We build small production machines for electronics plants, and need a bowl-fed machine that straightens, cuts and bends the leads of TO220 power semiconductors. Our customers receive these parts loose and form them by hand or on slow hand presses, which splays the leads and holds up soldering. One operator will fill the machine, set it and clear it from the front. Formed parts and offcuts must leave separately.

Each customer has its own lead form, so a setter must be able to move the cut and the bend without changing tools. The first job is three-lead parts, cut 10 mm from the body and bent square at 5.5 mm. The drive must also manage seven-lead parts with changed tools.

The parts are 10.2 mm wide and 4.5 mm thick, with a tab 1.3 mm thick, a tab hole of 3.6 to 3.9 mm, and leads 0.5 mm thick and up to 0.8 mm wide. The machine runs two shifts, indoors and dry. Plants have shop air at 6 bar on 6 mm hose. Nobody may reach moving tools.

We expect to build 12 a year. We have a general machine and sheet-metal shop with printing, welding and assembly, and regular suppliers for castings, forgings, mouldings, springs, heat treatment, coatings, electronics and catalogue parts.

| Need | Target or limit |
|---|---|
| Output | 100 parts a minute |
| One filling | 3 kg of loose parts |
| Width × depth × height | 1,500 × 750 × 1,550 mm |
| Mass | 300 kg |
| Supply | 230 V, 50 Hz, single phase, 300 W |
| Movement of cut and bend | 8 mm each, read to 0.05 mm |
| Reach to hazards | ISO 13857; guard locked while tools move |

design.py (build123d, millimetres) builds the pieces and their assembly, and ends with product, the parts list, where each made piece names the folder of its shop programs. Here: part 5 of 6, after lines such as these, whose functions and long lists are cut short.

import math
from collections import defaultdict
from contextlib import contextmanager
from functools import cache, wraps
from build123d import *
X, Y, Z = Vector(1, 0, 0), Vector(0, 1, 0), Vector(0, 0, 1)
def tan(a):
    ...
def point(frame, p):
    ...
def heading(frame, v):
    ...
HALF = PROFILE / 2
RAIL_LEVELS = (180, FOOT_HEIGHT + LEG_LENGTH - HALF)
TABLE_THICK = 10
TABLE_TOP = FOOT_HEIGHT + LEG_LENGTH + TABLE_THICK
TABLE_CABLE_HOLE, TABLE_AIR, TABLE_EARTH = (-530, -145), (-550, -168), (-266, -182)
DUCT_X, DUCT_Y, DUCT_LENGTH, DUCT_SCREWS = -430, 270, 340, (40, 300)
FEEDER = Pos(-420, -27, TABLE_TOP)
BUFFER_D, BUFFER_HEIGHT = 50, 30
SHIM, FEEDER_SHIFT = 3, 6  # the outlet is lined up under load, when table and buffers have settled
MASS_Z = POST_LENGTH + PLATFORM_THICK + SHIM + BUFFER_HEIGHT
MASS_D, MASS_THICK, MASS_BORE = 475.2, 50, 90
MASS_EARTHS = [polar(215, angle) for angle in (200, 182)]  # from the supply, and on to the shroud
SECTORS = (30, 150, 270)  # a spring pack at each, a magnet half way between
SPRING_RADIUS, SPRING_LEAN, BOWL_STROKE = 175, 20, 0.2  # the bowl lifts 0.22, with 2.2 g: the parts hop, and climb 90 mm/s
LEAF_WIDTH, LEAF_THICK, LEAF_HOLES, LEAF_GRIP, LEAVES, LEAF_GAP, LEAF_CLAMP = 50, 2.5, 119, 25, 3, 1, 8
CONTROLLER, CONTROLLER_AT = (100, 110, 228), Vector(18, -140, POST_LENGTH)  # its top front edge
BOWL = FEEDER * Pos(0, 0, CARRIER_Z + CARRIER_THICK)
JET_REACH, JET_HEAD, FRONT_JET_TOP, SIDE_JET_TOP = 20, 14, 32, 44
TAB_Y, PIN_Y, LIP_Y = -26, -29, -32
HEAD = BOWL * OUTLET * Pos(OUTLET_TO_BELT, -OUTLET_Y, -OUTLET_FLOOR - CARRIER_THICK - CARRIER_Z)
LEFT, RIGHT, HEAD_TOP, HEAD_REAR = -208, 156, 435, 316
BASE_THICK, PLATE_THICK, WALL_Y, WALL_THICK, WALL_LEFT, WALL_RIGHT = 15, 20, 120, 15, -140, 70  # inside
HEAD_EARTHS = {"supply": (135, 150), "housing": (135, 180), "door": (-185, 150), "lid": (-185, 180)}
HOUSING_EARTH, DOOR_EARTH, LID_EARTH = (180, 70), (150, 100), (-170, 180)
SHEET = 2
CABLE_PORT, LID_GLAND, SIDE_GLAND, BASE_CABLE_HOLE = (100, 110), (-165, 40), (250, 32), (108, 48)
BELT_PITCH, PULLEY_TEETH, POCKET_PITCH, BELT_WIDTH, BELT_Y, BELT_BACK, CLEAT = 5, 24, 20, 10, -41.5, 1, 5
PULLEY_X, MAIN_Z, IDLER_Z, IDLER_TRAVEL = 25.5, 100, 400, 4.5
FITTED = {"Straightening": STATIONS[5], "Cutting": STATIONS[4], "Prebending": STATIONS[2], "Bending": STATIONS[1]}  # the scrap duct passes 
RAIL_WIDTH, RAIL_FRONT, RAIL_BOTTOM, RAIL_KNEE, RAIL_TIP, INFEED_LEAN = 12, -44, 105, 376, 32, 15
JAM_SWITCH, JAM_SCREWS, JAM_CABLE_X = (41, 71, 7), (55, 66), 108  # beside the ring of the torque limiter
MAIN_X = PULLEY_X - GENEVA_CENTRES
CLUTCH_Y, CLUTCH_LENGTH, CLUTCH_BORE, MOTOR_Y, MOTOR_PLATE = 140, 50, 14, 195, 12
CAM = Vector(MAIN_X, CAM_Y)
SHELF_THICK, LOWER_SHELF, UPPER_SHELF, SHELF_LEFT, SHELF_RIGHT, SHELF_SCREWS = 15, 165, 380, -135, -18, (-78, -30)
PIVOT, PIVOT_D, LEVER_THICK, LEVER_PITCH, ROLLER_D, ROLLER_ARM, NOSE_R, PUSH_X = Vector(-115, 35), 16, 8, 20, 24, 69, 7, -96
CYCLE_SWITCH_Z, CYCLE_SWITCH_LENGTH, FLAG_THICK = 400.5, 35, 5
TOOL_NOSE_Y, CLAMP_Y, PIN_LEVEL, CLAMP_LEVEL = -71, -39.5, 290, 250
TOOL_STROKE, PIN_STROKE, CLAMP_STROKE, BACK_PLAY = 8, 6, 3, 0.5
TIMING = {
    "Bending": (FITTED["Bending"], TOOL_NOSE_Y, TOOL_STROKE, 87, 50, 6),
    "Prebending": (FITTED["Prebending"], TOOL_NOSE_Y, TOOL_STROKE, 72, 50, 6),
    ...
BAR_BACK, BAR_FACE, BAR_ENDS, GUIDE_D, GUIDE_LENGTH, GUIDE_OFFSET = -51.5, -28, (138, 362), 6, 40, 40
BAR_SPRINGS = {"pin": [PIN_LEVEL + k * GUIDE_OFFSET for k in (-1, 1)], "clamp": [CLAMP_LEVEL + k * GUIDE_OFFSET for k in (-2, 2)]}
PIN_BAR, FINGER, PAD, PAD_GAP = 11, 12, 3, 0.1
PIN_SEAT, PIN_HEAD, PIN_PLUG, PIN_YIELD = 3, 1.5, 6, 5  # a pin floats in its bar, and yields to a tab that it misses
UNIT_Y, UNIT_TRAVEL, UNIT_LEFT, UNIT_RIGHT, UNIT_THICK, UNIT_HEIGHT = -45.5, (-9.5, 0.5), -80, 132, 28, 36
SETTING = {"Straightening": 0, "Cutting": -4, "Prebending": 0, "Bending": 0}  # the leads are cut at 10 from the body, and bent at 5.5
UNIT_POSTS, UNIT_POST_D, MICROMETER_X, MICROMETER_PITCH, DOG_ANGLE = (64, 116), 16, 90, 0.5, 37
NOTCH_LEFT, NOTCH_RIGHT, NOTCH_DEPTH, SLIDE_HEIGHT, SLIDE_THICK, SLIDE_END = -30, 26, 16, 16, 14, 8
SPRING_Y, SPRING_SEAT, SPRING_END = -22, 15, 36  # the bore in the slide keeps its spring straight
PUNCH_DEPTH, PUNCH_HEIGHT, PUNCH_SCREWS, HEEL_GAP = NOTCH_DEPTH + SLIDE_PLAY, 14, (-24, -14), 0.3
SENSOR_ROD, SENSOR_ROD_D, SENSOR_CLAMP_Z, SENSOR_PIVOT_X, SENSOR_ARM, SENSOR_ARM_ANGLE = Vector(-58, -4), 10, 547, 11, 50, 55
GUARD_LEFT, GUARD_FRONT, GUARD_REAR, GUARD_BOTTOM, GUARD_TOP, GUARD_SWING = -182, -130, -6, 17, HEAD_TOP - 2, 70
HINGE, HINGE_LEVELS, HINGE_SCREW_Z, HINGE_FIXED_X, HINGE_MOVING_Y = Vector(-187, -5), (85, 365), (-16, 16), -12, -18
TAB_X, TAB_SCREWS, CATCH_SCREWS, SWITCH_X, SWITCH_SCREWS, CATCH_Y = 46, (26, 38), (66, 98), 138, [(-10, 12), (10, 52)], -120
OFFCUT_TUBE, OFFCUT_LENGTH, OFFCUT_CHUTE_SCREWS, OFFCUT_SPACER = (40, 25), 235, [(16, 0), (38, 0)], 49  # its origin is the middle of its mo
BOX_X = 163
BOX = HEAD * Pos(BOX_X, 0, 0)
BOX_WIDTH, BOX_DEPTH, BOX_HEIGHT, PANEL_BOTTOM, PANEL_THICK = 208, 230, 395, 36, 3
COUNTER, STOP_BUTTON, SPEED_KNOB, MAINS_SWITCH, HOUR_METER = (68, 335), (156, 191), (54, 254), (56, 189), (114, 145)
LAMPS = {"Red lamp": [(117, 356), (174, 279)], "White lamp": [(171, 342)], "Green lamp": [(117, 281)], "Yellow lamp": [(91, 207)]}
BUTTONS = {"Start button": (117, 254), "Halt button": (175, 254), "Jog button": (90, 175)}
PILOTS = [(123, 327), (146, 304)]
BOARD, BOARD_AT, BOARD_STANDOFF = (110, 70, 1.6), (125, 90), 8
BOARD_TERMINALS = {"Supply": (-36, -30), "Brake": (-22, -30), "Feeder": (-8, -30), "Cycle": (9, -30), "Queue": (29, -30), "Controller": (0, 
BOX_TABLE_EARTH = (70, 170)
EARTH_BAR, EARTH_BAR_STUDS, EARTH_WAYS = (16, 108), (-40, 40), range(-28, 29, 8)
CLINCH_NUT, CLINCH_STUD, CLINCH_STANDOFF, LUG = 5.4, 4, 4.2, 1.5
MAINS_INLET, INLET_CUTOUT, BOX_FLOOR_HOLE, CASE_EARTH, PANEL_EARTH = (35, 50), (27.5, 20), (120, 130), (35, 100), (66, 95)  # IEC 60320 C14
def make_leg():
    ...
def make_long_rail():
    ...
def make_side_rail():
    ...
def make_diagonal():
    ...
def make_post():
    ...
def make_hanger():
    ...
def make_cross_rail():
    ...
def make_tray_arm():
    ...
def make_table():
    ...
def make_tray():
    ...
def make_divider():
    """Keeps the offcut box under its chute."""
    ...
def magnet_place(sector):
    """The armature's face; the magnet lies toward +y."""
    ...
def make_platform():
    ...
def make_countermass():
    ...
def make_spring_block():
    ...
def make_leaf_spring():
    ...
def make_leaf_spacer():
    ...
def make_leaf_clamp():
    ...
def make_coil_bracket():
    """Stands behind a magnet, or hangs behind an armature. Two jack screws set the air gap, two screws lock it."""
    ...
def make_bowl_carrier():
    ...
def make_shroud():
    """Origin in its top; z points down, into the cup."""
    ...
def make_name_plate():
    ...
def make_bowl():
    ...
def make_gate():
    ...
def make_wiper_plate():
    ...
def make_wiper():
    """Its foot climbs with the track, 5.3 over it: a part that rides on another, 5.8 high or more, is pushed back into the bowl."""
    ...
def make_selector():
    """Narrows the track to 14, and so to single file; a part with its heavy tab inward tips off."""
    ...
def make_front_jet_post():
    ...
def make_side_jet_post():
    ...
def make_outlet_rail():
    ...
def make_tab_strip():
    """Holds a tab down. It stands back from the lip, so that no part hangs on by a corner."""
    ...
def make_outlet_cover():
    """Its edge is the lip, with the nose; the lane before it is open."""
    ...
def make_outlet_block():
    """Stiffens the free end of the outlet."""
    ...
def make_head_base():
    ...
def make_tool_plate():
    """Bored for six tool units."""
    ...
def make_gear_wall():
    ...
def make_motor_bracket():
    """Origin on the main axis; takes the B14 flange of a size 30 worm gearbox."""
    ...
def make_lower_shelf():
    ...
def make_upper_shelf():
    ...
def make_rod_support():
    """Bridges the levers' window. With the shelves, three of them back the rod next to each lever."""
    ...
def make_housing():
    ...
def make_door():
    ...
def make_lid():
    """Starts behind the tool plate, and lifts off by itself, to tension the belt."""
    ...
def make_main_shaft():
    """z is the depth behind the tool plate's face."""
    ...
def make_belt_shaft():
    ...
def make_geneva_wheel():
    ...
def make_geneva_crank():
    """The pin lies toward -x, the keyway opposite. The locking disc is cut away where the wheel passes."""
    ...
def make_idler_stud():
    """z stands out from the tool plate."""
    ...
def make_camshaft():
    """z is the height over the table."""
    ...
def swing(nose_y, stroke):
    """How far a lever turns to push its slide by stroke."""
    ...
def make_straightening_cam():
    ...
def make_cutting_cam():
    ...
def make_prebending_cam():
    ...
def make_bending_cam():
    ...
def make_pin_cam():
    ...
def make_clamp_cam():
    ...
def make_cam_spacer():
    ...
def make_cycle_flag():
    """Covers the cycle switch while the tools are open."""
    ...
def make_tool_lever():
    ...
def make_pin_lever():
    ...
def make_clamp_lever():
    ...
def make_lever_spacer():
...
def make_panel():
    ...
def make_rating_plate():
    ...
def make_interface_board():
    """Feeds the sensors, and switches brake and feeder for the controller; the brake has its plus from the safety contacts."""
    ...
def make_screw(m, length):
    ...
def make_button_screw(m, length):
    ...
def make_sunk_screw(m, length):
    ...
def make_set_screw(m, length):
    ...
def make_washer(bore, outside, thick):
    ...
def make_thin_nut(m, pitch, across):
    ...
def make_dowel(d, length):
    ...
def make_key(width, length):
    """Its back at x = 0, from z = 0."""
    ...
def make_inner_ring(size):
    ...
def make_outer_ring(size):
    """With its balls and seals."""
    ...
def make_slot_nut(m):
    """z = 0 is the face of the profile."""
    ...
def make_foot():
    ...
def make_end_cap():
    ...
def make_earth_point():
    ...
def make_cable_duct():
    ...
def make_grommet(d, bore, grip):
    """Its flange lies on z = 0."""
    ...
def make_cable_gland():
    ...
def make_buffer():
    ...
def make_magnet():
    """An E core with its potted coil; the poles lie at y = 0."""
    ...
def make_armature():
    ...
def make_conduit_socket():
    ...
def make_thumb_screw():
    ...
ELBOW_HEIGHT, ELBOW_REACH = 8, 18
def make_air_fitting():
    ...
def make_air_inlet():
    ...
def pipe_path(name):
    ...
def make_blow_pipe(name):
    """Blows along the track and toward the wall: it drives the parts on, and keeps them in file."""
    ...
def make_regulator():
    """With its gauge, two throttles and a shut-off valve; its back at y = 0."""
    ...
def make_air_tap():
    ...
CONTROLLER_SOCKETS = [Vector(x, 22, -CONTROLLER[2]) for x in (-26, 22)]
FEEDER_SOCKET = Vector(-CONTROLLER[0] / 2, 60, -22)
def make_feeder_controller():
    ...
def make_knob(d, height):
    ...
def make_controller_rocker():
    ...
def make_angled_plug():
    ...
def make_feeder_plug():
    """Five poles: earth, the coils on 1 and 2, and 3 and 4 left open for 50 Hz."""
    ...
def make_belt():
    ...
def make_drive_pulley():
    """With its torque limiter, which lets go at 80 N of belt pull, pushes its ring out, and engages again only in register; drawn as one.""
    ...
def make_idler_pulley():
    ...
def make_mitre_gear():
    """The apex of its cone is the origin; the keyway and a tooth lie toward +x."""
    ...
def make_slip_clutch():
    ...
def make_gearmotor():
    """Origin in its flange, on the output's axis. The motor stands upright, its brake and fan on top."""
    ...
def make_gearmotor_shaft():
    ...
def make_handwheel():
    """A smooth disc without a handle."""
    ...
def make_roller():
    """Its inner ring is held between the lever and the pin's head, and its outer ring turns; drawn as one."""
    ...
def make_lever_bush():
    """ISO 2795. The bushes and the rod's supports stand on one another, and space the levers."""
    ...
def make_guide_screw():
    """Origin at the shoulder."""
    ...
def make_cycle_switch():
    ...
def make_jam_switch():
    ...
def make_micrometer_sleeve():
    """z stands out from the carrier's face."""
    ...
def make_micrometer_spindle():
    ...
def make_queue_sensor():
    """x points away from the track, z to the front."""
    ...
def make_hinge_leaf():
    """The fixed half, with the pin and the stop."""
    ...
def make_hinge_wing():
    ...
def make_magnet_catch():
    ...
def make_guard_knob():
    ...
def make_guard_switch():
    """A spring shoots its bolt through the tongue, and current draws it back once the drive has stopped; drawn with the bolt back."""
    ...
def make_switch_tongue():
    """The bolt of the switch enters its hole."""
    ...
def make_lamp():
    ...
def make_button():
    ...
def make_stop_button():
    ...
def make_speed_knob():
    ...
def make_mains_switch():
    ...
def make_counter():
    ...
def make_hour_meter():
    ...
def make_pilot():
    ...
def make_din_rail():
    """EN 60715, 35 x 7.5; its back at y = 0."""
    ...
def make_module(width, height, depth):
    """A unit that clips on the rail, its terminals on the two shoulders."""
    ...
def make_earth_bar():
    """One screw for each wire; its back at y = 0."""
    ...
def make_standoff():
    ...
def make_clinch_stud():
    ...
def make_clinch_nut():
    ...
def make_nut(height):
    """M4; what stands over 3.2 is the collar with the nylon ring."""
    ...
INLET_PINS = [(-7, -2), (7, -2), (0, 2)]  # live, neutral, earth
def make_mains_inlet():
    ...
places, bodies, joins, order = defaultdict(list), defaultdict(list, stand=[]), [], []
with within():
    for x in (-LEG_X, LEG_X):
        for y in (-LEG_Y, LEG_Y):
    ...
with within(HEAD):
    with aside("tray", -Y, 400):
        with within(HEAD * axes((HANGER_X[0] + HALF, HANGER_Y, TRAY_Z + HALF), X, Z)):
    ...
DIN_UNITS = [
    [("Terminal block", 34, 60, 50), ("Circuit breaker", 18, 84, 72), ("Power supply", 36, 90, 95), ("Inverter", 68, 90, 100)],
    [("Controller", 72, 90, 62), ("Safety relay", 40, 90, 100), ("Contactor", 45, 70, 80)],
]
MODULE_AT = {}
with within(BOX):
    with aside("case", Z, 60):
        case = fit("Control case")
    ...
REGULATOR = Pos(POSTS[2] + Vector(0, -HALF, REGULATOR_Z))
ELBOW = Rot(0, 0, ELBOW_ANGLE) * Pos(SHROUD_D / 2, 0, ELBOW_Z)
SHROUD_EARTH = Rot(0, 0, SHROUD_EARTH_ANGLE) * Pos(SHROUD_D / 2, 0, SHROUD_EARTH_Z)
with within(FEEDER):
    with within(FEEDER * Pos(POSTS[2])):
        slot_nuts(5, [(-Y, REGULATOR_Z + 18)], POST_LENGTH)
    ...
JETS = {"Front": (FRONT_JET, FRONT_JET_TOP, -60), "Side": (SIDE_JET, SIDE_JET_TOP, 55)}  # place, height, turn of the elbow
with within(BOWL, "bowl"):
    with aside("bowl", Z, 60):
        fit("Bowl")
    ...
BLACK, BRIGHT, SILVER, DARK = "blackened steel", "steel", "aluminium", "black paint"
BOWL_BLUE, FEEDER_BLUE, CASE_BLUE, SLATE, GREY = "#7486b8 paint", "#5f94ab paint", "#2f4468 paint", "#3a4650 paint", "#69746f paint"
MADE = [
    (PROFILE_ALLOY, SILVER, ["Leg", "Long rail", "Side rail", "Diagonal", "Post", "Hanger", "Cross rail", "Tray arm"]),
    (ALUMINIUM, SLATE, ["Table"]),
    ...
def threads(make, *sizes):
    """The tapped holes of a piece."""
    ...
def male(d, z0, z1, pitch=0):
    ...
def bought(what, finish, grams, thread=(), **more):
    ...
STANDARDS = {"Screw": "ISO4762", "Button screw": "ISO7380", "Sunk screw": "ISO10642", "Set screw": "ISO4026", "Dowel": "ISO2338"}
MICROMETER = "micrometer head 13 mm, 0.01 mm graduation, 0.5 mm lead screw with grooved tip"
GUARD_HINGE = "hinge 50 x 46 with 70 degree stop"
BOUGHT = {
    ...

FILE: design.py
    "Guide screw": bought("shoulder screw ISO 7379 6 x 40 M5", BLACK, 13, male(5, 0, -9.5)),
    "Cycle switch": bought("inductive switch M8, 24 V PNP, 2 mm", "nickel", 10, male(8, 0, CYCLE_SWITCH_LENGTH - 6, 1)),
    "Jam switch": bought("flat inductive switch 30 x 10 x 7, 24 V PNP, 1 mm", "black plastic", 8, material="PBT-GF30"),
    "Lock nut M8": bought("thin nut M8 x 1", "nickel", 2, threads(make_thin_nut, 8, 1, 13)),
    "Micrometer sleeve": bought(MICROMETER, "chrome", 20),
    "Micrometer spindle": bought(MICROMETER, "chrome", 45),
    "Queue sensor": bought("diffuse light sensor 24 V PNP, 10 to 100 mm", "black plastic", 45, threads(make_queue_sensor)),
    "Hinge leaf": bought(GUARD_HINGE, CASE_BLUE, 40),
    "Hinge wing": bought(GUARD_HINGE, CASE_BLUE, 28, threads(make_hinge_wing)),
    "Magnet catch": bought("magnet catch 40 N", SILVER, 70),
    "Guard knob": bought("mushroom knob 25 x 30 with M5 stud", SILVER, 14, male(5, 0, -4)),
    "Guard switch": bought("coded safety switch with guard locking by spring, 24 V 0.25 A to open, two channels, holds 500 N, lock monitored, release by tool", "black plastic", 210),
    "Switch tongue": bought("coded actuator with steel tongue for the safety switch, with two threads M4", "black plastic", 60, threads(make_switch_tongue)),
    **{f"{colour} lamp": bought(f"signal lamp 24 V M10, {colour.lower()}", f"{shade} plastic", 6, male(10, 0, -12, 1)) for colour, shade in (("Red", "#a83232"), ("White", "#a4a8a8"), ("Green", "#2c6e58"), ("Yellow", "#d8b050"))},
    **{name: bought("push button 24 V 1 A M16, one make and one break contact", f"{shade} plastic", 12, male(16, 0, -12, 1)) for name, shade in zip(BUTTONS, ("#3d5a54", "#6e3c42", "#303038"))},
    "Stop button": bought("emergency stop button 40, two break contacts 250 V 6 A, M22", "#d8402c plastic", 55, male(22, 0, -12, 1.5)),
    "Stop disc": bought("emergency stop backing disc 60", "#ecc838 plastic", 3, material="PVC"),
    "Speed knob": bought("panel potentiometer 10 k with knob, M10", "#b8b8bc plastic", 22, male(10, 0, -12, 1)),
    "Mains switch": bought("isolator, two-pole 250 V 6 A, M10", "dark grey plastic", 18, male(10, 0, -12, 1)),
    **{f"Panel nut M{m}": bought(f"panel nut M{m} x {p}", "nickel", grams, threads(make_thin_nut, m, p, across)) for m, p, across, grams in ((10, 1, 14, 2), (16, 1, 19, 2.5), (22, 1.5, 27, 6))},
    "Counter": bought("preset counter 24 V, snap-in", "#8f9484 plastic", 90, material="PC"),
    "Hour meter": bought("hour meter 24 V, snap-in", "#6f7c78 plastic", 20, material="PC"),
    "Pilot light": bought("snap-in LED 24 V, 5 mm", "#b8b0a0 plastic", 1, material="PC"),
    "DIN rail": bought("rail EN 60715 35 x 7.5", "zinc steel", 65),
    "Terminal block": bought("five rail terminals 2.5 mm2 with earth", "grey plastic", 60, material="PA6"),
    "Circuit breaker": bought("circuit breaker 1 + N C6 230 V", "white plastic", 120, material="PA6"),
    "Power supply": bought("power supply 230 V to 24 V 2.5 A", "light grey plastic", 280, material="PC"),
    "Inverter": bought("frequency inverter 230 V 0.18 kW 1.1 A, with two-channel safe torque off", "dark grey plastic", 650, material="PC"),
    "Controller": bought("logic controller 24 V, 12 inputs, 12 outputs", "light grey plastic", 200, material="PC"),
    "Safety relay": bought("safety relay 24 V, two channels, manual reset, feedback loop, four instant contacts, and a break contact that closes 1 s after they open", "yellow plastic", 190, material="PA6"),
    "Contactor": bought("contactor 3 x 9 A, 24 V coil, with mirror contact", "grey plastic", 290, material="PA6"),
    "Earth bar": bought("earth bar 10 x 10, eight screw terminals 6 mm2", "brass", 55),
    "Standoff": {"bought": "STANDOFF M3x10"},
    "Clinch nut M4": {"bought": "CLINCH M4"},
    "Clinch stud M4": {"bought": "STUD M4x10"},
    "Mains inlet": bought("snap-in appliance inlet IEC 60320 C14, 250 V 10 A", "black plastic", 9, material="PA6"),
    "Earth lug": bought("earth ring lug M4 with toothed washer", "brass", 0.6),
    "Air inlet": bought("bulkhead push-in union M12 x 1 for 6 mm tube", "nickel", 14, male(12, 0, -TABLE_THICK - 12, 1)),
}
pieces = {name: {"folder": name.lower().replace(" ", "_"), "material": material, "finish": finish} for material, finish, names in MADE for name in names}
pieces |= {name: {"bought": f"{STANDARDS[kind]} {size}"} for name in places for kind, _, size in [name.rpartition(" ")] if kind in STANDARDS} | BOUGHT

if __name__ == "__main__":
    assembly = Compound(children=[
        *[place * make_leg() for place in places["Leg"]],  # Leg
        *[place * make_foot() for place in places["Foot"]],  # Foot
        *[place * make_long_rail() for place in places["Long rail"]],  # Long rail
        *[place * make_slot_nut(5) for place in places["Slot nut M5"]],  # Slot nut M5
        *[place * make_button_screw(8, 25) for place in places["Button screw M8x25"]],  # Button screw M8x25
        *[place * make_side_rail() for place in places["Side rail"]],  # Side rail
        *[place * make_diagonal() for place in places["Diagonal"]],  # Diagonal
        *[place * make_sunk_screw(5, 30) for place in places["Sunk screw M5x30"]],  # Sunk screw M5x30
        *[place * make_slot_nut(8) for place in places["Slot nut M8"]],  # Slot nut M8
        *[place * make_earth_point() for place in places["Earth point"]],  # Earth point
        *[place * make_screw(5, 20) for place in places["Screw M5x20"]],  # Screw M5x20
        *[place * make_table() for place in places["Table"]],  # Table
        *[place * make_cable_gland() for place in places["Cable gland"]],  # Cable gland
        *[place * make_post() for place in places["Post"]],  # Post
        *[place * make_sunk_screw(8, 30) for place in places["Sunk screw M8x30"]],  # Sunk screw M8x30
        *[place * make_sunk_screw(8, 20) for place in places["Sunk screw M8x20"]],  # Sunk screw M8x20
        *[place * make_screw(8, 10) for place in places["Screw M8x10"]],  # Screw M8x10
        *[place * make_air_inlet() for place in places["Air inlet"]],  # Air inlet
        *[place * make_cable_duct() for place in places["Cable duct"]],  # Cable duct
        *[place * make_button_screw(4, 10) for place in places["Button screw M4x10"]],  # Button screw M4x10
        *[place * make_cross_rail() for place in places["Cross rail"]],  # Cross rail
        *[place * make_hanger() for place in places["Hanger"]],  # Hanger
        *[place * make_tray() for place in places["Tray"]],  # Tray
        *[place * make_divider() for place in places["Divider"]],  # Divider
        *[place * make_screw(5, 16) for place in places["Screw M5x16"]],  # Screw M5x16
        *[place * make_tray_arm() for place in places["Tray arm"]],  # Tray arm
        *[place * make_end_cap() for place in places["End cap"]],  # End cap
        *[place * make_sunk_screw(5, 16) for place in places["Sunk screw M5x16"]],  # Sunk screw M5x16
        *[place * make_screw(8, 55) for place in places["Screw M8x55"]],  # Screw M8x55
        *[place * make_head_base() for place in places["Head base"]],  # Head base
        *[place * make_chute_block() for place in places["Chute block"]],  # Chute block
        *[place * make_tool_plate() for place in places["Tool plate"]],  # Tool plate
        *[place * make_dowel(6, 24) for place in places["Dowel 6x24"]],  # Dowel 6x24
        *[place * make_screw(6, 20) for place in places["Screw M6x20"]],  # Screw M6x20
        *[place * make_inner_ring("6002") for place in places["Bearing 6002 inner ring"]],  # Bearing 6002 inner ring
        *[place * make_outer_ring("6002") for place in places["Bearing 6002 outer ring"]],  # Bearing 6002 outer ring
        *[place * make_guide_rail() for place in places["Guide rail"]],  # Guide rail
        *[place * make_backing_rail() for place in places["Backing rail"]],  # Backing rail
        *[place * make_screw(5, 25) for place in places["Screw M5x25"]],  # Screw M5x25
        *[place * make_unit_post() for place in places["Unit post"]],  # Unit post
        *[place * make_micrometer_socket() for place in places["Micrometer socket"]],  # Micrometer socket
        *[place * make_belt_shaft() for place in places["Belt shaft"]],  # Belt shaft
        *[place * make_key(5, 20) for place in places["Key 5x20"]],  # Key 5x20
        *[place * make_geneva_wheel() for place in places["Geneva wheel"]],  # Geneva wheel
        *[place * make_set_screw(4, 8) for place in places["Set screw M4x8"]],  # Set screw M4x8
        *[place * make_main_shaft() for place in places["Main shaft"]],  # Main shaft
        *[place * make_key(5, 36) for place in places["Key 5x36"]],  # Key 5x36
        *[place * make_geneva_crank() for place in places["Geneva crank"]],  # Geneva crank
        *[place * make_dowel(8, 20) for place in places["Dowel 8x20"]],  # Dowel 8x20
        *[place * make_set_screw(4, 6) for place in places["Set screw M4x6"]],  # Set screw M4x6
        *[place * make_mitre_gear() for place in places["Mitre gear"]],  # Mitre gear
        *[place * make_lower_shelf() for place in places["Lower shelf"]],  # Lower shelf
        *[place * make_inner_ring("6004") for place in places["Bearing 6004 inner ring"]],  # Bearing 6004 inner ring
        *[place * make_outer_ring("6004") for place in places["Bearing 6004 outer ring"]],  # Bearing 6004 outer ring
        *[place * make_camshaft() for place in places["Camshaft"]],  # Camshaft
        *[place * make_key(5, 18) for place in places["Key 5x18"]],  # Key 5x18
        *[place * make_key(6, 160) for place in places["Key 6x160"]],  # Key 6x160
        *[place * make_bending_cam() for place in places["Bending cam"]],  # Bending cam
        *[place * make_prebending_cam() for place in places["Prebending cam"]],  # Prebending cam
        *[place * make_clamp_cam() for place in places["Clamp cam"]],  # Clamp cam
        *[place * make_cutting_cam() for place in places["Cutting cam"]],  # Cutting cam
        *[place * make_pin_cam() for place in places["Pin cam"]],  # Pin cam
        *[place * make_straightening_cam() for place in places["Straightening cam"]],  # Straightening cam
        *[place * make_cam_spacer() for place in places["Cam spacer"]],  # Cam spacer
        *[place * make_screw(6, 25) for place in places["Screw M6x25"]],  # Screw M6x25
        *[place * make_bar_spring() for place in places["Bar spring"]],  # Bar spring
        *[place * make_pin_bar() for place in places["Pin bar"]],  # Pin bar
        *[place * make_index_pin() for place in places["Index pin"]],  # Index pin
        *[place * make_pin_spring() for place in places["Pin spring"]],  # Pin spring
        *[place * make_guide_screw() for place in places["Guide screw"]],  # Guide screw
        *[place * make_clamp_bar() for place in places["Clamp bar"]],  # Clamp bar
        *[place * make_clamp_pad() for place in places["Clamp pad"]],  # Clamp pad
        *[place * make_tool_lever() for place in places["Tool lever"]],  # Tool lever
        *[place * make_lever_bush() for place in places["Lever bush"]],  # Lever bush
        *[place * make_roller() for place in places["Roller"]],  # Roller
        *[place * make_roller_pin() for place in places["Roller pin"]],  # Roller pin
        *[place * make_lever_spacer() for place in places["Lever spacer"]],  # Lever spacer
        *[place * make_rod_support() for place in places["Rod support"]],  # Rod support
        *[place * make_clamp_lever() for place in places["Clamp lever"]],  # Clamp lever
        *[place * make_pin_lever() for place in places["Pin lever"]],  # Pin lever
        *[place * make_upper_shelf() for place in places["Upper shelf"]],  # Upper shelf
        *[place * make_cycle_switch() for place in places["Cycle switch"]],  # Cycle switch
        *[place * make_thin_nut(8, 1, 13) for place in places["Lock nut M8"]],  # Lock nut M8
        *[place * make_pivot_rod() for place in places["Pivot rod"]],  # Pivot rod
        *[place * make_set_screw(6, 12) for place in places["Set screw M6x12"]],  # Set screw M6x12
        *[place * make_cycle_flag() for place in places["Cycle flag"]],  # Cycle flag
        *[place * make_screw(6, 16) for place in places["Screw M6x16"]],  # Screw M6x16
        *[place * make_queue_hook() for place in places["Queue hook"]],  # Queue hook
        *[place * make_washer(4.3, 9, 0.8) for place in places["Washer 4"]],  # Washer 4
        *[place * make_screw(4, 16) for place in places["Screw M4x16"]],  # Screw M4x16
        *[place * make_gear_wall() for place in places["Gear wall"]],  # Gear wall
        *[place * make_slip_clutch() for place in places["Slip clutch"]],  # Slip clutch
        *[place * make_motor_bracket() for place in places["Motor bracket"]],  # Motor bracket
        *[place * make_gearmotor_shaft() for place in places["Gearmotor shaft"]],  # Gearmotor shaft
        *[place * make_gearmotor() for place in places["Gearmotor"]],  # Gearmotor
        *[place * make_set_screw(6, 6) for place in places["Set screw M6x6"]],  # Set screw M6x6
        *[place * make_washer(4.3, 9, LUG) for place in places["Earth lug"]],  # Earth lug
        *[place * make_screw(4, 10) for place in places["Screw M4x10"]],  # Screw M4x10
        *[place * make_key(4, 16) for place in places["Key 4x16"]],  # Key 4x16
        *[place * make_jam_switch() for place in places["Jam switch"]],  # Jam switch
        *[place * make_screw(3, 12) for place in places["Screw M3x12"]],  # Screw M3x12
        *[place * make_drive_pulley() for place in places["Drive pulley"]],  # Drive pulley
        *[place * make_idler_stud() for place in places["Idler stud"]],  # Idler stud
        *[place * make_idler_pulley() for place in places["Idler pulley"]],  # Idler pulley
        *[place * make_inner_ring("608") for place in places["Bearing 608 inner ring"]],  # Bearing 608 inner ring
        *[place * make_outer_ring("608") for place in places["Bearing 608 outer ring"]],  # Bearing 608 outer ring
        *[place * make_washer(4.3, 12, 1) for place in places["Washer 4 wide"]],  # Washer 4 wide
        *[place * make_washer(8.4, 16, 1.6) for place in places["Washer 8"]],  # Washer 8
        *[place * make_screw(8, 35) for place in places["Screw M8x35"]],  # Screw M8x35
        *[place * make_belt() for place in places["Belt"]],  # Belt
        *[place * make_anvil_strip() for place in places["Anvil strip"]],  # Anvil strip
        *[place * make_sunk_screw(3, 8) for place in places["Sunk screw M3x8"]],  # Sunk screw M3x8
        *[place * make_unit_carrier() for place in places["Unit carrier"]],  # Unit carrier
        *[place * make_tool_slide() for place in places["Tool slide"]],  # Tool slide
        *[place * make_bending_punch() for place in places["Bending punch"]],  # Bending punch
        *[place * make_slide_spring() for place in places["Slide spring"]],  # Slide spring
        *[place * make_bending_die() for place in places["Bending die"]],  # Bending die
        *[place * make_slide_cover() for place in places["Slide cover"]],  # Slide cover
        *[place * make_screw(4, 12) for place in places["Screw M4x12"]],  # Screw M4x12
        *[place * make_screw(4, 25) for place in places["Screw M4x25"]],  # Screw M4x25
        *[place * make_micrometer_sleeve() for place in places["Micrometer sleeve"]],  # Micrometer sleeve
        *[place * make_micrometer_spindle() for place in places["Micrometer spindle"]],  # Micrometer spindle
        *[place * make_set_screw(4, 10) for place in places["Set screw M4x10"]],  # Set screw M4x10
        *[place * make_screw(3, 6) for place in places["Screw M3x6"]],  # Screw M3x6
        *[place * make_prebending_punch() for place in places["Prebending punch"]],  # Prebending punch
        *[place * make_cutting_punch() for place in places["Cutting punch"]],  # Cutting punch
        *[place * make_cutting_die() for place in places["Cutting die"]],  # Cutting die
        *[place * make_scrap_duct() for place in places["Scrap duct"]],  # Scrap duct
        *[place * make_straightening_punch() for place in places["Straightening punch"]],  # Straightening punch
        *[place * make_straightening_die() for place in places["Straightening die"]],  # Straightening die
        *[place * make_washer(4.3, 10, OFFCUT_SPACER) for place in places["Spacer 49"]],  # Spacer 49
        *[place * make_offcut_chute() for place in places["Offcut chute"]],  # Offcut chute
        *[place * make_screw(4, 60) for place in places["Screw M4x60"]],  # Screw M4x60
        *[place * make_magnet_catch() for place in places["Magnet catch"]],  # Magnet catch
        *[place * make_guard_switch() for place in places["Guard switch"]],  # Guard switch
        *[place * make_screw(4, 45) for place in places["Screw M4x45"]],  # Screw M4x45
        *[place * make_parts_chute() for place in places["Parts chute"]],  # Parts chute
        *[place * make_chute_hood() for place in places["Chute hood"]],  # Chute hood
        *[place * make_screw(5, 35) for place in places["Screw M5x35"]],  # Screw M5x35
        *[place * make_housing() for place in places["Housing"]],  # Housing
        *[place * make_handwheel() for place in places["Handwheel"]],  # Handwheel
        *[place * make_door() for place in places["Door"]],  # Door
        *[place * make_grommet(10, 7.5, SHEET) for place in places["Grommet"]],  # Grommet
        *[place * make_lid() for place in places["Lid"]],  # Lid
        *[place * make_button_screw(5, 12) for place in places["Button screw M5x12"]],  # Button screw M5x12
        *[place * make_guard_roof() for place in places["Guard roof"]],  # Guard roof
        *[place * make_washer(5.3, 10, 1) for place in places["Nylon washer 5"]],  # Nylon washer 5
        *[place * make_button_screw(5, 16) for place in places["Button screw M5x16"]],  # Button screw M5x16
        *[place * make_infeed_holder() for place in places["Infeed holder"]],  # Infeed holder
        *[place * make_infeed_back() for place in places["Infeed back"]],  # Infeed back
        *[place * make_infeed_front() for place in places["Infeed front"]],  # Infeed front
        *[place * make_sunk_screw(4, 16) for place in places["Sunk screw M4x16"]],  # Sunk screw M4x16
        *[place * make_sensor_rod() for place in places["Sensor rod"]],  # Sensor rod
        *[place * make_sensor_clamp() for place in places["Sensor clamp"]],  # Sensor clamp
        *[place * make_sensor_arm() for place in places["Sensor arm"]],  # Sensor arm
        *[place * make_queue_sensor() for place in places["Queue sensor"]],  # Queue sensor

        *[place * make_guard() for place in places["Guard"]],  # Guard
        *[place * make_hinge_leaf() for place in places["Hinge leaf"]],  # Hinge leaf
        *[place * make_hinge_wing() for place in places["Hinge wing"]],  # Hinge wing
        *[place * make_guard_tab() for place in places["Guard tab"]],  # Guard tab
        *[place * make_guard_knob() for place in places["Guard knob"]],  # Guard knob
        *[place * make_switch_tongue() for place in places["Switch tongue"]],  # Switch tongue
        *[place * make_sunk_screw(4, 12) for place in places["Sunk screw M4x12"]],  # Sunk screw M4x12
        *[place * make_control_case() for place in places["Control case"]],  # Control case
        *[place * make_clinch_nut() for place in places["Clinch nut M4"]],  # Clinch nut M4
        *[place * make_clinch_stud() for place in places["Clinch stud M4"]],  # Clinch stud M4
        *[place * make_standoff() for place in places["Standoff"]],  # Standoff
        *[place * make_inner_side() for place in places["Inner side"]],  # Inner side
        *[place * make_outer_side() for place in places["Outer side"]],  # Outer side
        *[place * make_mains_inlet() for place in places["Mains inlet"]],  # Mains inlet
        *[place * make_screw(6, 10) for place in places["Screw M6x10"]],  # Screw M6x10
        *[place * make_grommet(32, 28, 9) for place in places["Cable bush"]],  # Cable bush
        *[place * make_nut(3.2) for place in places["Nut M4"]],  # Nut M4
        *[place * make_earth_bar() for place in places["Earth bar"]],  # Earth bar
        *[place * make_interface_board() for place in places["Interface board"]],  # Interface board
        *[place * make_din_rail() for place in places["DIN rail"]],  # DIN rail
        *[place * make_module(*DIN_UNITS[0][0][1:]) for place in places["Terminal block"]],  # Terminal block
        *[place * make_module(*DIN_UNITS[0][1][1:]) for place in places["Circuit breaker"]],  # Circuit breaker
        *[place * make_module(*DIN_UNITS[0][2][1:]) for place in places["Power supply"]],  # Power supply
        *[place * make_module(*DIN_UNITS[0][3][1:]) for place in places["Inverter"]],  # Inverter
        *[place * make_module(*DIN_UNITS[1][0][1:]) for place in places["Controller"]],  # Controller
        *[place * make_module(*DIN_UNITS[1][1][1:]) for place in places["Safety relay"]],  # Safety relay
        *[place * make_module(*DIN_UNITS[1][2][1:]) for place in places["Contactor"]],  # Contactor
        *[place * make_panel() for place in places["Panel"]],  # Panel
        *[place * make_rating_plate() for place in places["Rating plate"]],  # Rating plate
        *[place * make_counter() for place in places["Counter"]],  # Counter
        *[place * make_hour_meter() for place in places["Hour meter"]],  # Hour meter
        *[place * make_pilot() for place in places["Pilot light"]],  # Pilot light
        *[place * make_washer(22.5, 60, 1) for place in places["Stop disc"]],  # Stop disc
        *[place * make_stop_button() for place in places["Stop button"]],  # Stop button
        *[place * make_thin_nut(22, 1.5, 27) for place in places["Panel nut M22"]],  # Panel nut M22
        *[place * make_button() for place in places["Start button"]],  # Start button
        *[place * make_button() for place in places["Halt button"]],  # Halt button
        *[place * make_button() for place in places["Jog button"]],  # Jog button
        *[place * make_thin_nut(16, 1, 19) for place in places["Panel nut M16"]],  # Panel nut M16
        *[place * make_lamp() for place in places["Red lamp"]],  # Red lamp
        *[place * make_lamp() for place in places["White lamp"]],  # White lamp
        *[place * make_lamp() for place in places["Green lamp"]],  # Green lamp
        *[place * make_lamp() for place in places["Yellow lamp"]],  # Yellow lamp
        *[place * make_speed_knob() for place in places["Speed knob"]],  # Speed knob
        *[place * make_mains_switch() for place in places["Mains switch"]],  # Mains switch
        *[place * make_thin_nut(10, 1, 14) for place in places["Panel nut M10"]],  # Panel nut M10
        *[place * make_button_screw(4, 8) for place in places["Button screw M4x8"]],  # Button screw M4x8
        *[place * make_regulator() for place in places["Regulator"]],  # Regulator
        *[place * make_air_tap() for place in places["Air tap"]],  # Air tap
        *[place * make_platform() for place in places["Platform"]],  # Platform
        *[place * make_feeder_controller() for place in places["Feeder controller"]],  # Feeder controller
        *[place * make_screw(6, 35) for place in places["Screw M6x35"]],  # Screw M6x35
        *[place * make_knob(20, 14) for place in places["Controller knob"]],  # Controller knob
        *[place * make_knob(11, 8) for place in places["Trimmer knob"]],  # Trimmer knob
        *[place * make_knob(11, 4) for place in places["Controller lamp"]],  # Controller lamp
        *[place * make_controller_rocker() for place in places["Controller rocker"]],  # Controller rocker
        *[place * make_angled_plug() for place in places["Angled plug"]],  # Angled plug
        *[place * make_feeder_plug() for place in places["Feeder plug"]],  # Feeder plug
        *[place * make_countermass() for place in places["Countermass"]],  # Countermass
        *[place * make_washer(9, BUFFER_D, SHIM) for place in places["Laminated shim"]],  # Laminated shim
        *[place * make_buffer() for place in places["Buffer"]],  # Buffer
        *[place * make_spring_block() for place in places["Spring block"]],  # Spring block
        *[place * make_leaf_spring() for place in places["Leaf spring"]],  # Leaf spring
        *[place * make_leaf_spacer() for place in places["Leaf spacer"]],  # Leaf spacer
        *[place * make_leaf_clamp() for place in places["Leaf clamp"]],  # Leaf clamp
        *[place * make_screw(10, 35) for place in places["Screw M10x35"]],  # Screw M10x35
        *[place * make_coil_bracket() for place in places["Coil bracket"]],  # Coil bracket
        *[place * make_magnet() for place in places["Magnet"]],  # Magnet
        *[place * make_set_screw(6, 20) for place in places["Set screw M6x20"]],  # Set screw M6x20
        *[place * make_screw(8, 25) for place in places["Screw M8x25"]],  # Screw M8x25
        *[place * make_screw(8, 30) for place in places["Screw M8x30"]],  # Screw M8x30
        *[place * make_bowl_carrier() for place in places["Bowl carrier"]],  # Bowl carrier
        *[place * make_armature() for place in places["Armature"]],  # Armature
        *[place * make_washer(8.4, 30, 4) for place in places["Washer 8 thick"]],  # Washer 8 thick
        *[place * make_screw(8, 40) for place in places["Screw M8x40"]],  # Screw M8x40
        *[place * make_shroud() for place in places["Shroud"]],  # Shroud
        *[place * make_name_plate() for place in places["Name plate"]],  # Name plate
        *[place * make_conduit_socket() for place in places["Conduit socket"]],  # Conduit socket
        *[place * make_button_screw(4, 12) for place in places["Button screw M4x12"]],  # Button screw M4x12
        *[place * make_nut(5) for place in places["Lock nut M4"]],  # Lock nut M4
        *[place * make_bowl() for place in places["Bowl"]],  # Bowl
        *[place * make_front_jet_post() for place in places["Front jet post"]],  # Front jet post
        *[place * make_air_fitting() for place in places["Air fitting"]],  # Air fitting
        *[place * make_blow_pipe("Front") for place in places["Front blow pipe"]],  # Front blow pipe
        *[place * make_side_jet_post() for place in places["Side jet post"]],  # Side jet post
        *[place * make_blow_pipe("Side") for place in places["Side blow pipe"]],  # Side blow pipe
        *[place * make_wiper() for place in places["Wiper"]],  # Wiper
        *[place * make_wiper_plate() for place in places["Wiper plate"]],  # Wiper plate
        *[place * make_screw(4, 20) for place in places["Screw M4x20"]],  # Screw M4x20
        *[place * make_gate() for place in places["Gate"]],  # Gate
        *[place * make_button_screw(3, 6) for place in places["Button screw M3x6"]],  # Button screw M3x6
        *[place * make_selector() for place in places["Selector"]],  # Selector
        *[place * make_thumb_screw() for place in places["Thumb screw"]],  # Thumb screw
        *[place * make_outlet_rail() for place in places["Outlet rail"]],  # Outlet rail
        *[place * make_outlet_block() for place in places["Outlet block"]],  # Outlet block
        *[place * make_sunk_screw(5, 20) for place in places["Sunk screw M5x20"]],  # Sunk screw M5x20
        *[place * make_tab_strip() for place in places["Tab strip"]],  # Tab strip
        *[place * make_outlet_cover() for place in places["Outlet cover"]],  # Outlet cover
        *[place * make_washer(13, 37, 3) for place in places["Washer 12 wide"]],  # Washer 12 wide
        *[place * make_screw(12, 50) for place in places["Screw M12x50"]],  # Screw M12x50
    ])

    def in_head(*p):
        return point(HEAD, p)

    ACROSS, INTO = heading(HEAD, X), heading(HEAD, Y)
    joints = [
        {"name": "main", "type": "hinge", "on": "stand", "moves": "main shaft", "at": in_head(MAIN_X, WALL_Y / 2, MAIN_Z), "axis": INTO},
        {"name": "camshaft", "type": "hinge", "on": "stand", "moves": "camshaft", "at": in_head(CAM.X, CAM.Y, UPPER_SHELF), "axis": Z},
        {"name": "belt", "type": "hinge", "on": "stand", "moves": "belt shaft", "at": in_head(PULLEY_X, WALL_Y / 2, MAIN_Z), "axis": -INTO},
        {"name": "idler", "type": "hinge", "on": "stand", "moves": "idler", "at": in_head(PULLEY_X, BELT_Y + BELT_WIDTH / 2, IDLER_Z), "axis": -INTO},
        {"name": "bowl", "type": "screw", "on": "stand", "moves": "bowl", "at": BOWL.position, "axis": Z, "pitch": -round(2 * math.pi * SPRING_RADIUS * tan(SPRING_LEAN)), "range": [-BOWL_STROKE, BOWL_STROKE], "flexes": "Leaf spring-1"},
        # The magnet catch holds the guard shut; open, it stays where the hand leaves it.
        {"name": "guard", "type": "hinge", "on": "stand", "moves": "guard", "at": in_head(HINGE.X, HINGE.Y, HINGE_LEVELS[0]), "axis": -Z, "range": [0, GUARD_SWING], "holds_by": "hand"},
    ]
    stops = [{"joint": "guard", "at": 0, "between": ["Guard tab-1", "Magnet catch-1"]}, {"joint": "guard", "at": GUARD_SWING, "between": ["Hinge wing-1", "Hinge leaf-1"]}]
    couples = [
        {"follows": "camshaft", "drive": "main", "ratio": 1, "between": ["Mitre gear-2", "Mitre gear-1"]},
        {"follows": "idler", "drive": "belt", "between": ["Idler pulley-1", "Drive pulley-1"], "belt": "Belt-1"},
    ]
    followers = [{"joint": "belt", "between": ["Geneva wheel-1", "Dowel 8x20-1"], "pushed": True}]
    springs = [{"copy": copy, "from": ["stand", point(frame, (0, -LEAF_HOLES / 2, 0))], "to": ["bowl", point(frame, (0, LEAF_HOLES / 2, 0))]} for copy, frame in LEAF_COPIES]

    for job, (level, nose_y, stroke, *_) in TIMING.items():
        word = job.lower()
        joints.append({"name": f"{word} lever", "type": "hinge", "on": "stand", "moves": f"{word} lever", "at": in_head(PIVOT.X, PIVOT.Y, level), "axis": Z, "range": [swing(nose_y, -BACK_PLAY), swing(nose_y, stroke + HEEL_GAP)]})
        followers.append({"joint": f"{word} lever", "between": [ROLLERS[job], f"{job} cam-1"], "toward": -1})

    for k, (job, y, stroke, meeting) in enumerate((("Pin", PIN_Y, PIN_STROKE + BACK_PLAY, ["Pin bar-1", "Guide rail-1"]), ("Clamp", CLAMP_Y, CLAMP_STROKE + PAD_GAP, ["Clamp pad-1", "Anvil strip-1"]))):
        name, body = f"{job.lower()}s", f"{job.lower()} bar"
        joints.append({"name": name, "type": "slide", "on": "stand", "moves": body, "at": in_head(BAR_FACE, y, PIN_LEVEL), "axis": ACROSS, "range": [-BACK_PLAY, stroke]})
        stops += [{"joint": name, "at": -BACK_PLAY, "between": [f"{job} bar-1", f"Guide screw-{2 * k + 1}"]}, {"joint": name, "at": stroke, "between": meeting}]
        followers.append({"joint": name, "between": [f"{job} bar-1", LEVERS[job]], "toward": -1})
        springs += [{"copy": f"Bar spring-{2 * k + n + 1}", "from": ["stand", in_head(-RAIL_WIDTH, y, z)], "to": [body, in_head(BAR_FACE, y, z)]} for n, z in enumerate(BAR_SPRINGS[job.lower()])]

    for job, (pin, spring, plug) in PINS.items():
        name, level = f"{job.lower()} pin", FITTED[job]
        head = in_head(BAR_FACE - PIN_SEAT - PIN_HEAD, PIN_Y, level)
        joints.append({"name": name, "type": "slide", "on": "pin bar", "moves": name, "at": head, "axis": ACROSS, "range": [-PIN_YIELD, 0]})
        stops += [{"joint": name, "at": 0, "between": [pin, "Pin bar-1"]}, {"joint": name, "at": -PIN_YIELD, "between": [pin, plug]}]
        springs.append({"copy": spring, "from": ["pin bar", in_head(BAR_BACK + PIN_PLUG, PIN_Y, level)], "to": [name, head]})

    for k, (job, unit) in enumerate(UNITS.items()):
        word, level, y, travel = job.lower(), FITTED[job], UNIT_Y + SETTING[job], [end - SETTING[job] for end in UNIT_TRAVEL]
        at = in_head(MICROMETER_X, y, level)
        joints += [
            {"name": f"{word} micrometer", "type": "hinge", "on": "stand", "moves": f"{word} thimble", "at": at, "axis": INTO, "range": [360 * t / MICROMETER_PITCH for t in travel]},
            {"name": f"{word} setting", "type": "slide", "on": "stand", "moves": f"{word} unit", "at": at, "axis": INTO, "range": travel, "holds_by": [unit["carrier"], f"Unit post-{2 * k + 2}"]},
            {"name": f"{word} stroke", "type": "slide", "on": f"{word} unit", "moves": f"{word} slide", "at": in_head(NOTCH_LEFT, y + SPRING_Y, level), "axis": ACROSS, "range": [-BACK_PLAY, TOOL_STROKE + HEEL_GAP]},
        ]
        stops += [
            {"joint": f"{word} setting", "at": travel[0], "between": [unit["carrier"], unit["spindle"]]},
            {"joint": f"{word} setting", "at": travel[1], "between": [unit["carrier"], f"Micrometer socket-{k + 1}"]},
            {"joint": f"{word} stroke", "at": -BACK_PLAY, "between": [unit["punch"], unit["carrier"]]},
            {"joint": f"{word} stroke", "at": TOOL_STROKE + HEEL_GAP, "between": [unit["punch"], unit["die"]]},
        ]
        # The thread lies inside the bought micrometer head.
        couples.append({"follows": f"{word} setting", "drive": f"{word} micrometer", "ratio": MICROMETER_PITCH / 360, "between": [unit["sleeve"], unit["spindle"]], "unit": True})
        followers.append({"joint": f"{word} stroke", "between": [unit["slide"], LEVERS[job]], "toward": -1})
        springs.append({"copy": unit["spring"], "from": [f"{word} slide", in_head(SLIDE_END - SPRING_SEAT, y + SPRING_Y, level)], "to": [f"{word} unit", in_head(SPRING_END, y + SPRING_Y, level)]})

    # Rails
    #   230 V 50 Hz, 3 A: inlet, isolator, breaker C6, terminals, and on to inverter and 24 V supply; 1.5 mm2.
    #   Earth: from the inlet to the bar, and one wire each to case, panel, table, head base and inverter; from the base to housing, door and lid;
    #     in their cables to motor, feeder controller and countermass, and from that to the shroud. Paint is left off under each lug.
    #   230 V switched, 1.6 A: two poles of the contactor feed the feeder controller.
    #   24 V, 1.7 A of the supply's 2.5: logic controller, safety relay, guard lock, interface board (fuse 1.1 A).
    # Loads and inputs
    #   Geared motor, 3 x 230 V 0.6 A, 1.1 A at peak: inverter, screened cable 4 x 1 + thermal pair, through the bush. Its fan sits on its shaft.
    #   Its brake, 24 V 0.5 A, 2 x 0.5: plus through a contact of the safety relay and the contactor's third pole, minus through Q1 of the board.
    #   Three magnets in parallel, 230 V 1.6 A: feeder controller, 3 x 1 in the conduit. Enable: Q2 of the board, through the duct.
    #   Cycle switch and queue sensor, 24 V PNP: board, 3 x 0.25, and on to the controller's inputs. Jam switch, 3 x 0.25: controller, which halts the drive.
    #   Stop button and guard switch, two channels each: safety relay. Without the controller, it opens both safe-torque-off inputs of the inverter,
    #     the brake's plus and the contactor, whose mirror contact it watches: the head stands in 0.1 s. The start button resets it.
    #   Guard lock, 24 V 0.25 A to open, in the switch's cable: through the relay's delayed contact, which closes 1 s after the halt or stop button
    #     has dropped the relay, and through the make contact of the halt button, which is held down to open the guard.
    #   Buttons, lamps, counter and hour meter: controller. Speed knob: inverter.
    cables = []

    def cable(d, finish, frame, *corners, bend=0, on_bowl=0):
        """Straight between the corners and rounded at each; the last on_bowl points move with the bowl."""
        corners = [point(frame, c) for c in corners]
        ways = [(b - a).normalized() for a, b in zip(corners, corners[1:])]
        room = [(b - a).length / 2 for a, b in zip(corners, corners[1:])]
        room[0], room[-1] = 2 * room[0], 2 * room[-1]
        through = [["stand", corners[0], ways[0]]]
        for k, corner in enumerate(corners[1:-1]):
            run = min((bend or 4 * d) * tan(ways[k].get_angle(ways[k + 1]) / 2), room[k], room[k + 1])
            through += [["stand", corner - ways[k] * run, ways[k]], ["stand", corner + ways[k + 1] * run, ways[k + 1]]]
        through.append(["stand", corners[-1], ways[-1]])
        through = [p for k, p in enumerate(through) if not k or (p[1] - through[k - 1][1]).length > 0.2]
        for p in through[len(through) - on_bowl:]:
            p[0] = "bowl"
        cables.append({"d": d, "finish": finish, "through": through})

    def terminal(name, k, side=1):
        """The k-th from the left, on the upper or the lower shoulder."""
        width, height, depth = next(unit[1:] for row in DIN_UNITS for unit in row if unit[0] == name)
        return MODULE_AT[name] + Vector(6 * (k - (width // 6.5 - 1) / 2), -0.65 * depth, side * (height - 12) / 2)

    def device(spot, length, x=0, z=0):
        return Vector(spot[0] + x, length - PANEL_THICK, spot[1] + z)

    def to_lane(end, lane):
        return [end, Vector(end.X, lane, end.Z)]

    def on_board(name, lane):
        x, z = BOARD_TERMINALS[name]
        end = Vector(BOARD_AT[0] + x, BOX_DEPTH - SHEET - BOARD_STANDOFF - BOARD[2] - 4, BOARD_AT[1] + z * (1 + 4.5 / abs(z)))
        return [end, *to_lane(end + Z * math.copysign(20, z), lane)]

    BROWN, BLUE, EARTH, RED, LEAD = "brown plastic", "blue plastic", "#8fb020 plastic", "red plastic", "grey plastic"
    live, neutral, earth = (Vector(MAINS_INLET[0] + x, BOX_DEPTH - 26, MAINS_INLET[1] - y) for x, y in INLET_PINS)
    case_stud = Vector(CASE_EARTH[0], BOX_DEPTH - 10, CASE_EARTH[1])
    ways = [Vector(EARTH_BAR[0], BOX_DEPTH - SHEET - 8, EARTH_BAR[1] + z) for z in EARTH_WAYS]
    wires = [
        (BROWN, live, device(MAINS_SWITCH, 30, -2.3, -2.3)),
        (BLUE, neutral, device(MAINS_SWITCH, 30, 2.3, -2.3)),
        (BROWN, device(MAINS_SWITCH, 30, -2.3, 2.3), terminal("Circuit breaker", 0, -1)),
        (BLUE, device(MAINS_SWITCH, 30, 2.3, 2.3), terminal("Circuit breaker", 1, -1)),
        (EARTH, ways[1], device(PANEL_EARTH, 10)),
        (EARTH, earth, ways[0]),
        (EARTH, ways[2], case_stud),
        (EARTH, ways[7], terminal("Terminal block", 0, -1)),
        (BROWN, terminal("Circuit breaker", 0), terminal("Terminal block", 1)),
        (BLUE, terminal("Circuit breaker", 1), terminal("Terminal block", 3)),
        (BROWN, terminal("Terminal block", 2), terminal("Power supply", 1)),
        (BLUE, terminal("Terminal block", 4), terminal("Power supply", 2)),
        (EARTH, ways[6], terminal("Inverter", 0, -1)),
        (BROWN, terminal("Terminal block", 1, -1), terminal("Contactor", 1)),
        (BLUE, terminal("Terminal block", 3, -1), terminal("Contactor", 2)),
        (BROWN, terminal("Terminal block", 2, -1), terminal("Inverter", 3)),
        (BLUE, terminal("Terminal block", 4, -1), terminal("Inverter", 5)),
        (RED, terminal("Power supply", 0, -1), terminal("Controller", 10)),
        (BLUE, terminal("Power supply", 1, -1), terminal("Controller", 9)),
        (RED, terminal("Power supply", 2, -1), terminal("Safety relay", 0)),
        (BLUE, terminal("Power supply", 3, -1), terminal("Safety relay", 1)),
        (RED, terminal("Safety relay", 4, -1), terminal("Contactor", 3)),
    ]
    for k, (finish, a, b) in enumerate(wires):
        lane = 124 - 3 * (k % 8) if min(a.Y, b.Y) > 60 else 64 + 3 * k
        cable(2.4, finish, BOX, *to_lane(a, lane), *to_lane(b, lane)[::-1])
    for k, spot in enumerate(PILOTS):
        for finish, x, end in ((RED, -1.1, terminal("Controller", 6 + k)), (BLUE, 1.1, terminal("Controller", 9))):
            lane = 104 + 4 * k + x
            cable(1.4, finish, BOX, *to_lane(device(spot, 12, x), lane), *to_lane(end, lane)[::-1])
    shown = [*[(p, 28) for spots in LAMPS.values() for p in spots], (COUNTER, 65)]
    worked = [*[(p, 38) for p in BUTTONS.values()], (HOUR_METER, 35)]
    pairs = [
        *[(device(*part), terminal("Controller", k)) for k, part in enumerate(sorted(shown))],
        *[(device(*part), terminal("Controller", k + 3, -1)) for k, part in enumerate(sorted(worked))],
        (device(STOP_BUTTON, 47, z=5), terminal("Safety relay", 2)),
        (device(STOP_BUTTON, 47, z=-5), terminal("Safety relay", 1, -1)),
        (device(SPEED_KNOB, 26), terminal("Inverter", 1, -1)),
        (terminal("Controller", 8), terminal("Inverter", 3, -1)),
        (terminal("Safety relay", 2, -1), terminal("Contactor", 5, -1)),
        (terminal("Controller", 10, -1), terminal("Safety relay", 5, -1)),
        (terminal("Safety relay", 3), terminal("Inverter", 5, -1)),
        (terminal("Safety relay", 4), terminal("Inverter", 6, -1)),
        (terminal("Contactor", 5), terminal("Safety relay", 5)),
        (device(BUTTONS["Halt button"], 38, z=5), terminal("Safety relay", 5)),
    ]
    for k, (a, b) in enumerate(pairs):
        lane = 76 + 3.2 * (k % 8)
        cable(3, LEAD, BOX, *to_lane(a, lane), *to_lane(b, lane)[::-1])
    cable(3.8, RED, BOX, *on_board("Supply", 118), *to_lane(terminal("Power supply", 4, -1), 118)[::-1])
    cable(3.8, LEAD, BOX, *on_board("Controller", 146), *to_lane(terminal("Controller", 9, -1), 146)[::-1])
    for x, lane, end in ((-2.5, 112, terminal("Safety relay", 3, -1)), (2.5, 116, terminal("Contactor", 3, -1))):
        cable(2.4, RED, BOX, *[p + X * x for p in on_board("Interlock", lane)], *to_lane(end, lane)[::-1])

    def into_head(y, z, box_x, head_x):
        """Through the bush, at that offset from its middle; in the box's frame."""
        return [Vector(x, CABLE_PORT[0] + y, CABLE_PORT[1] + z) for x in (box_x, head_x - BOX_X)]

    def from_board(name, y, z, head_x):
        start = on_board(name, CABLE_PORT[0] + y)
        return [*start, *into_head(y, z, start[0].X, head_x)]

    def head_points(*corners):
        return [Vector(p) - X * BOX_X for p in corners]

    def in_world(frame, *corners):
        return [point(frame, p) for p in corners]

    PORT_Y, PORT_Z = CABLE_PORT
    motor_box = Vector(MAIN_X + 112, MOTOR_Y + MOTOR_PLATE + 30, MAIN_Z + 155)
    start = terminal("Inverter", 8, -1)
    cable(7, "black plastic", BOX, *to_lane(start, PORT_Y), *into_head(0, 8, start.X, 120), *head_points((120, motor_box.Y, PORT_Z + 8), (120, motor_box.Y, motor_box.Z + 12), motor_box + Z * 12))
    cable(4, "black plastic", BOX, *from_board("Brake", 8, 2, 105), *head_points((105, motor_box.Y, PORT_Z + 2), (105, motor_box.Y, motor_box.Z - 12), motor_box - Z * 12))
    behind_wall = WALL_Y + CYCLE_SWITCH_LENGTH
    cable(3.2, LEAD, BOX, *from_board("Cycle", 7, -6, 92), *head_points((92, behind_wall + 22, PORT_Z - 6), (92, behind_wall + 22, CYCLE_SWITCH_Z + 8), (CAM.X, behind_wall + 22, CYCLE_SWITCH_Z), (CAM.X, behind_wall, CYCLE_SWITCH_Z)))
    start = terminal("Controller", 1, -1)
    to_switch = [(125, 70, PORT_Z + 9), (JAM_CABLE_X, 70, MAIN_Z), (JAM_CABLE_X, -8, MAIN_Z), (JAM_SWITCH[1] + 15, -3.5, MAIN_Z), (JAM_SWITCH[1], -3.5, MAIN_Z)]
    cable(2.6, LEAD, BOX, *to_lane(start, PORT_Y - 7), *into_head(-7, 9, start.X, 125), *head_points(*to_switch))
    sensor = Pos(SENSOR_ROD + Z * SENSOR_CLAMP_Z) * SENSOR * Pos(SENSOR_ARM, 15, 10)
    gx, gy = LID_GLAND
    over_lid = [(gx, gy, HEAD_TOP + 20), (-84, 20, 528), (-84, 20, 570), point(sensor, Y * 16), sensor.position]
    cable(3.2, "black plastic", BOX, *from_board("Queue", 1, -10, 82), *head_points((82, 168, PORT_Z - 10), (82, 168, 400), (gx, 168, 400), (gx, gy, 400), *over_lid))
    hx, hy = BASE_CABLE_HOLE
    start = terminal("Safety relay", 0, -1)
    cable(4, "black plastic", BOX, *to_lane(start, PORT_Y - 8), *into_head(-8, 2, start.X, hx), *head_points((hx, hy, PORT_Z + 2), (hx, hy, -28), (SWITCH_X - 12, -20, -28), (SWITCH_X - 12, CATCH_Y + 52, -28)))

    table_lug, base_lugs = Vector(*BOX_TABLE_EARTH, LUG + 4), {name: Vector(*spot, BASE_THICK + LUG + 4) for name, spot in HEAD_EARTHS.items()}
    cable(2.4, EARTH, BOX, *to_lane(ways[3], table_lug.Y), table_lug + Z * 40, table_lug)
    cable(2.4, EARTH, BOX, *to_lane(ways[4], PORT_Y + 30), *into_head(0, -1, ways[4].X, 146), *head_points((146, PORT_Y, 70), base_lugs["supply"] + Z * 25, base_lugs["supply"]))
    # Door and lid have a loop of slack, to be laid aside.
    studs = {"housing": (Vector(RIGHT - 8, *HOUSING_EARTH), -X), "door": (Vector(LEFT + 6, *DOOR_EARTH), X), "lid": (Vector(*LID_EARTH, HEAD_TOP - 8), -Z)}
    slack = {"housing": [], "door": [(-160, 110, 120), (-160, 110, 260), (-160, 150, 260)], "lid": [(-170, 280, 200), (-170, 280, 380)]}
    for name, (stud, inward) in studs.items():
        cable(2.4, EARTH, HEAD, base_lugs[name], base_lugs[name] + Z * 25, *slack[name], stud + inward * 14, stud)

    # To the feeder
    plugs = [point(FEEDER, CONTROLLER_AT + p - Z * 7.5) for p in CONTROLLER_SOCKETS]
    low, duct = plugs[0].Z, Vector(DUCT_X, DUCT_Y, plugs[0].Z)
    enable = [*from_board("Feeder", -6, -6, 135), *head_points((135, SIDE_GLAND[0], PORT_Z - 6), (135, *SIDE_GLAND), (LEFT - 60, *SIDE_GLAND))]
    cable(4, LEAD, Pos(), *in_world(BOX, *enable), duct + X * (DUCT_LENGTH + 50), duct - X * 30, duct + Vector(-30, -110, 0), (plugs[1].X, 60, low), plugs[1] + Y * 8)
    start, under = terminal("Contactor", 2, -1), RAIL_LEVELS[1] - HALF - 6
    floor, (cx, cy) = point(BOX, BOX_FLOOR_HOLE), TABLE_CABLE_HOLE
    in_box = in_world(BOX, start, (start.X, 110, start.Z), (*BOX_FLOOR_HOLE, 70))
    cable(7, "#d8d8c0 plastic", Pos(), *in_box, (floor.X, floor.Y, under), (300, 225, under), (-400, 225, under), (cx, cy, under), (cx, cy, 688), (cx + 50, cy, 688), (cx + 66, cy, low), plugs[0] - X * 10)
    plug = point(FEEDER, CONTROLLER_AT + FEEDER_SOCKET + Vector(-13.5, 0, -32))
    socket = in_world(FEEDER * ELBOW, X * 4, X * 78)
    cable(13, "#9aa2a2 plastic", Pos(), *socket, *in_world(FEEDER, (-272, -143, 290), (-278, -123, 140), (-212, -63, 70), (-107, -56, 82)), plug - Z * 62, plug, bend=150)
    mass_lugs = [in_world(FEEDER * Pos(spot + Z * (MASS_Z + MASS_THICK)), Z * 30, Z * (LUG + 4)) for spot in MASS_EARTHS]
    cable(2.4, EARTH, Pos(), socket[0], point(FEEDER * ELBOW, (-22, 0, -4)), *mass_lugs[0])
    cable(2.4, EARTH, Pos(), *in_world(FEEDER * SHROUD_EARTH, -X * 12, -X * 24), *mass_lugs[1])
    coils = [DRIVE * magnet_place(s) * Pos(0, 25, 0) for s in SECTORS]
    cable(6, "black plastic", Pos(), socket[0], point(FEEDER * ELBOW, -X * 30), *in_world(coils[1], X * 60, X * 33))
    for coil, z in ((coils[0], 12), (coils[2], -12)):
        cable(6, "black plastic", Pos(), *in_world(coils[1], (-33, 0, z), (-85, 0, z)), *in_world(coil, (-85, 0, z), (-33, 0, z)))

    # Air, 6 mm tube: from the union in the table to the regulator, and from its throttles to the jets
    HOSE, ports = "#2a3c9a plastic", FEEDER * REGULATOR * Pos(0, -16, 0)
    union = Vector(*TABLE_AIR, TABLE_TOP)
    cable(6, HOSE, Pos(), union, union + Z * 35, *in_world(ports, -Z * 75, -Z * 40), bend=60)
    elbows = {name: BOWL * jet * Pos(-JET_REACH, 0, top + ELBOW_HEIGHT) * Rot(0, 0, turn) for name, (jet, top, turn) in JETS.items()}
    up_the_shroud = in_world(FEEDER, (-156, -190, 254), (-192, -194, 328), (-228, -196, 431))
    to_side, to_front = in_world(FEEDER, (-250, -153, 533), (-258, -138, 633)), in_world(FEEDER, (-242, -160, 533), (-246, -152, 628), (-204, -206, 665))
    cable(6, HOSE, Pos(), *in_world(ports, (-8, 0, 40), (-8, 0, 62)), *[p - X * 4 for p in up_the_shroud], *to_side, *in_world(elbows["Side"], X * 58, X * 8), bend=300, on_bowl=3)
    cable(6, HOSE, Pos(), *in_world(ports, (8, 0, 40), (8, 0, 62)), *[p + Vector(3, -4, 0) for p in up_the_shroud], *to_front, *in_world(elbows["Front"], X * 55, X * 8), bend=300, on_bowl=4)

    mouths = {name: point(places[f"{name} blow pipe"][0], pipe_path(name)[-1] * 0.9 + pipe_path(name)[-2] * 0.1) for name in JETS}
    flows = [{"of": "air", "bar": 2, "in": point(elbows[name], X * 5), "out": mouths[name], "bore": 1.2} for name in JETS]
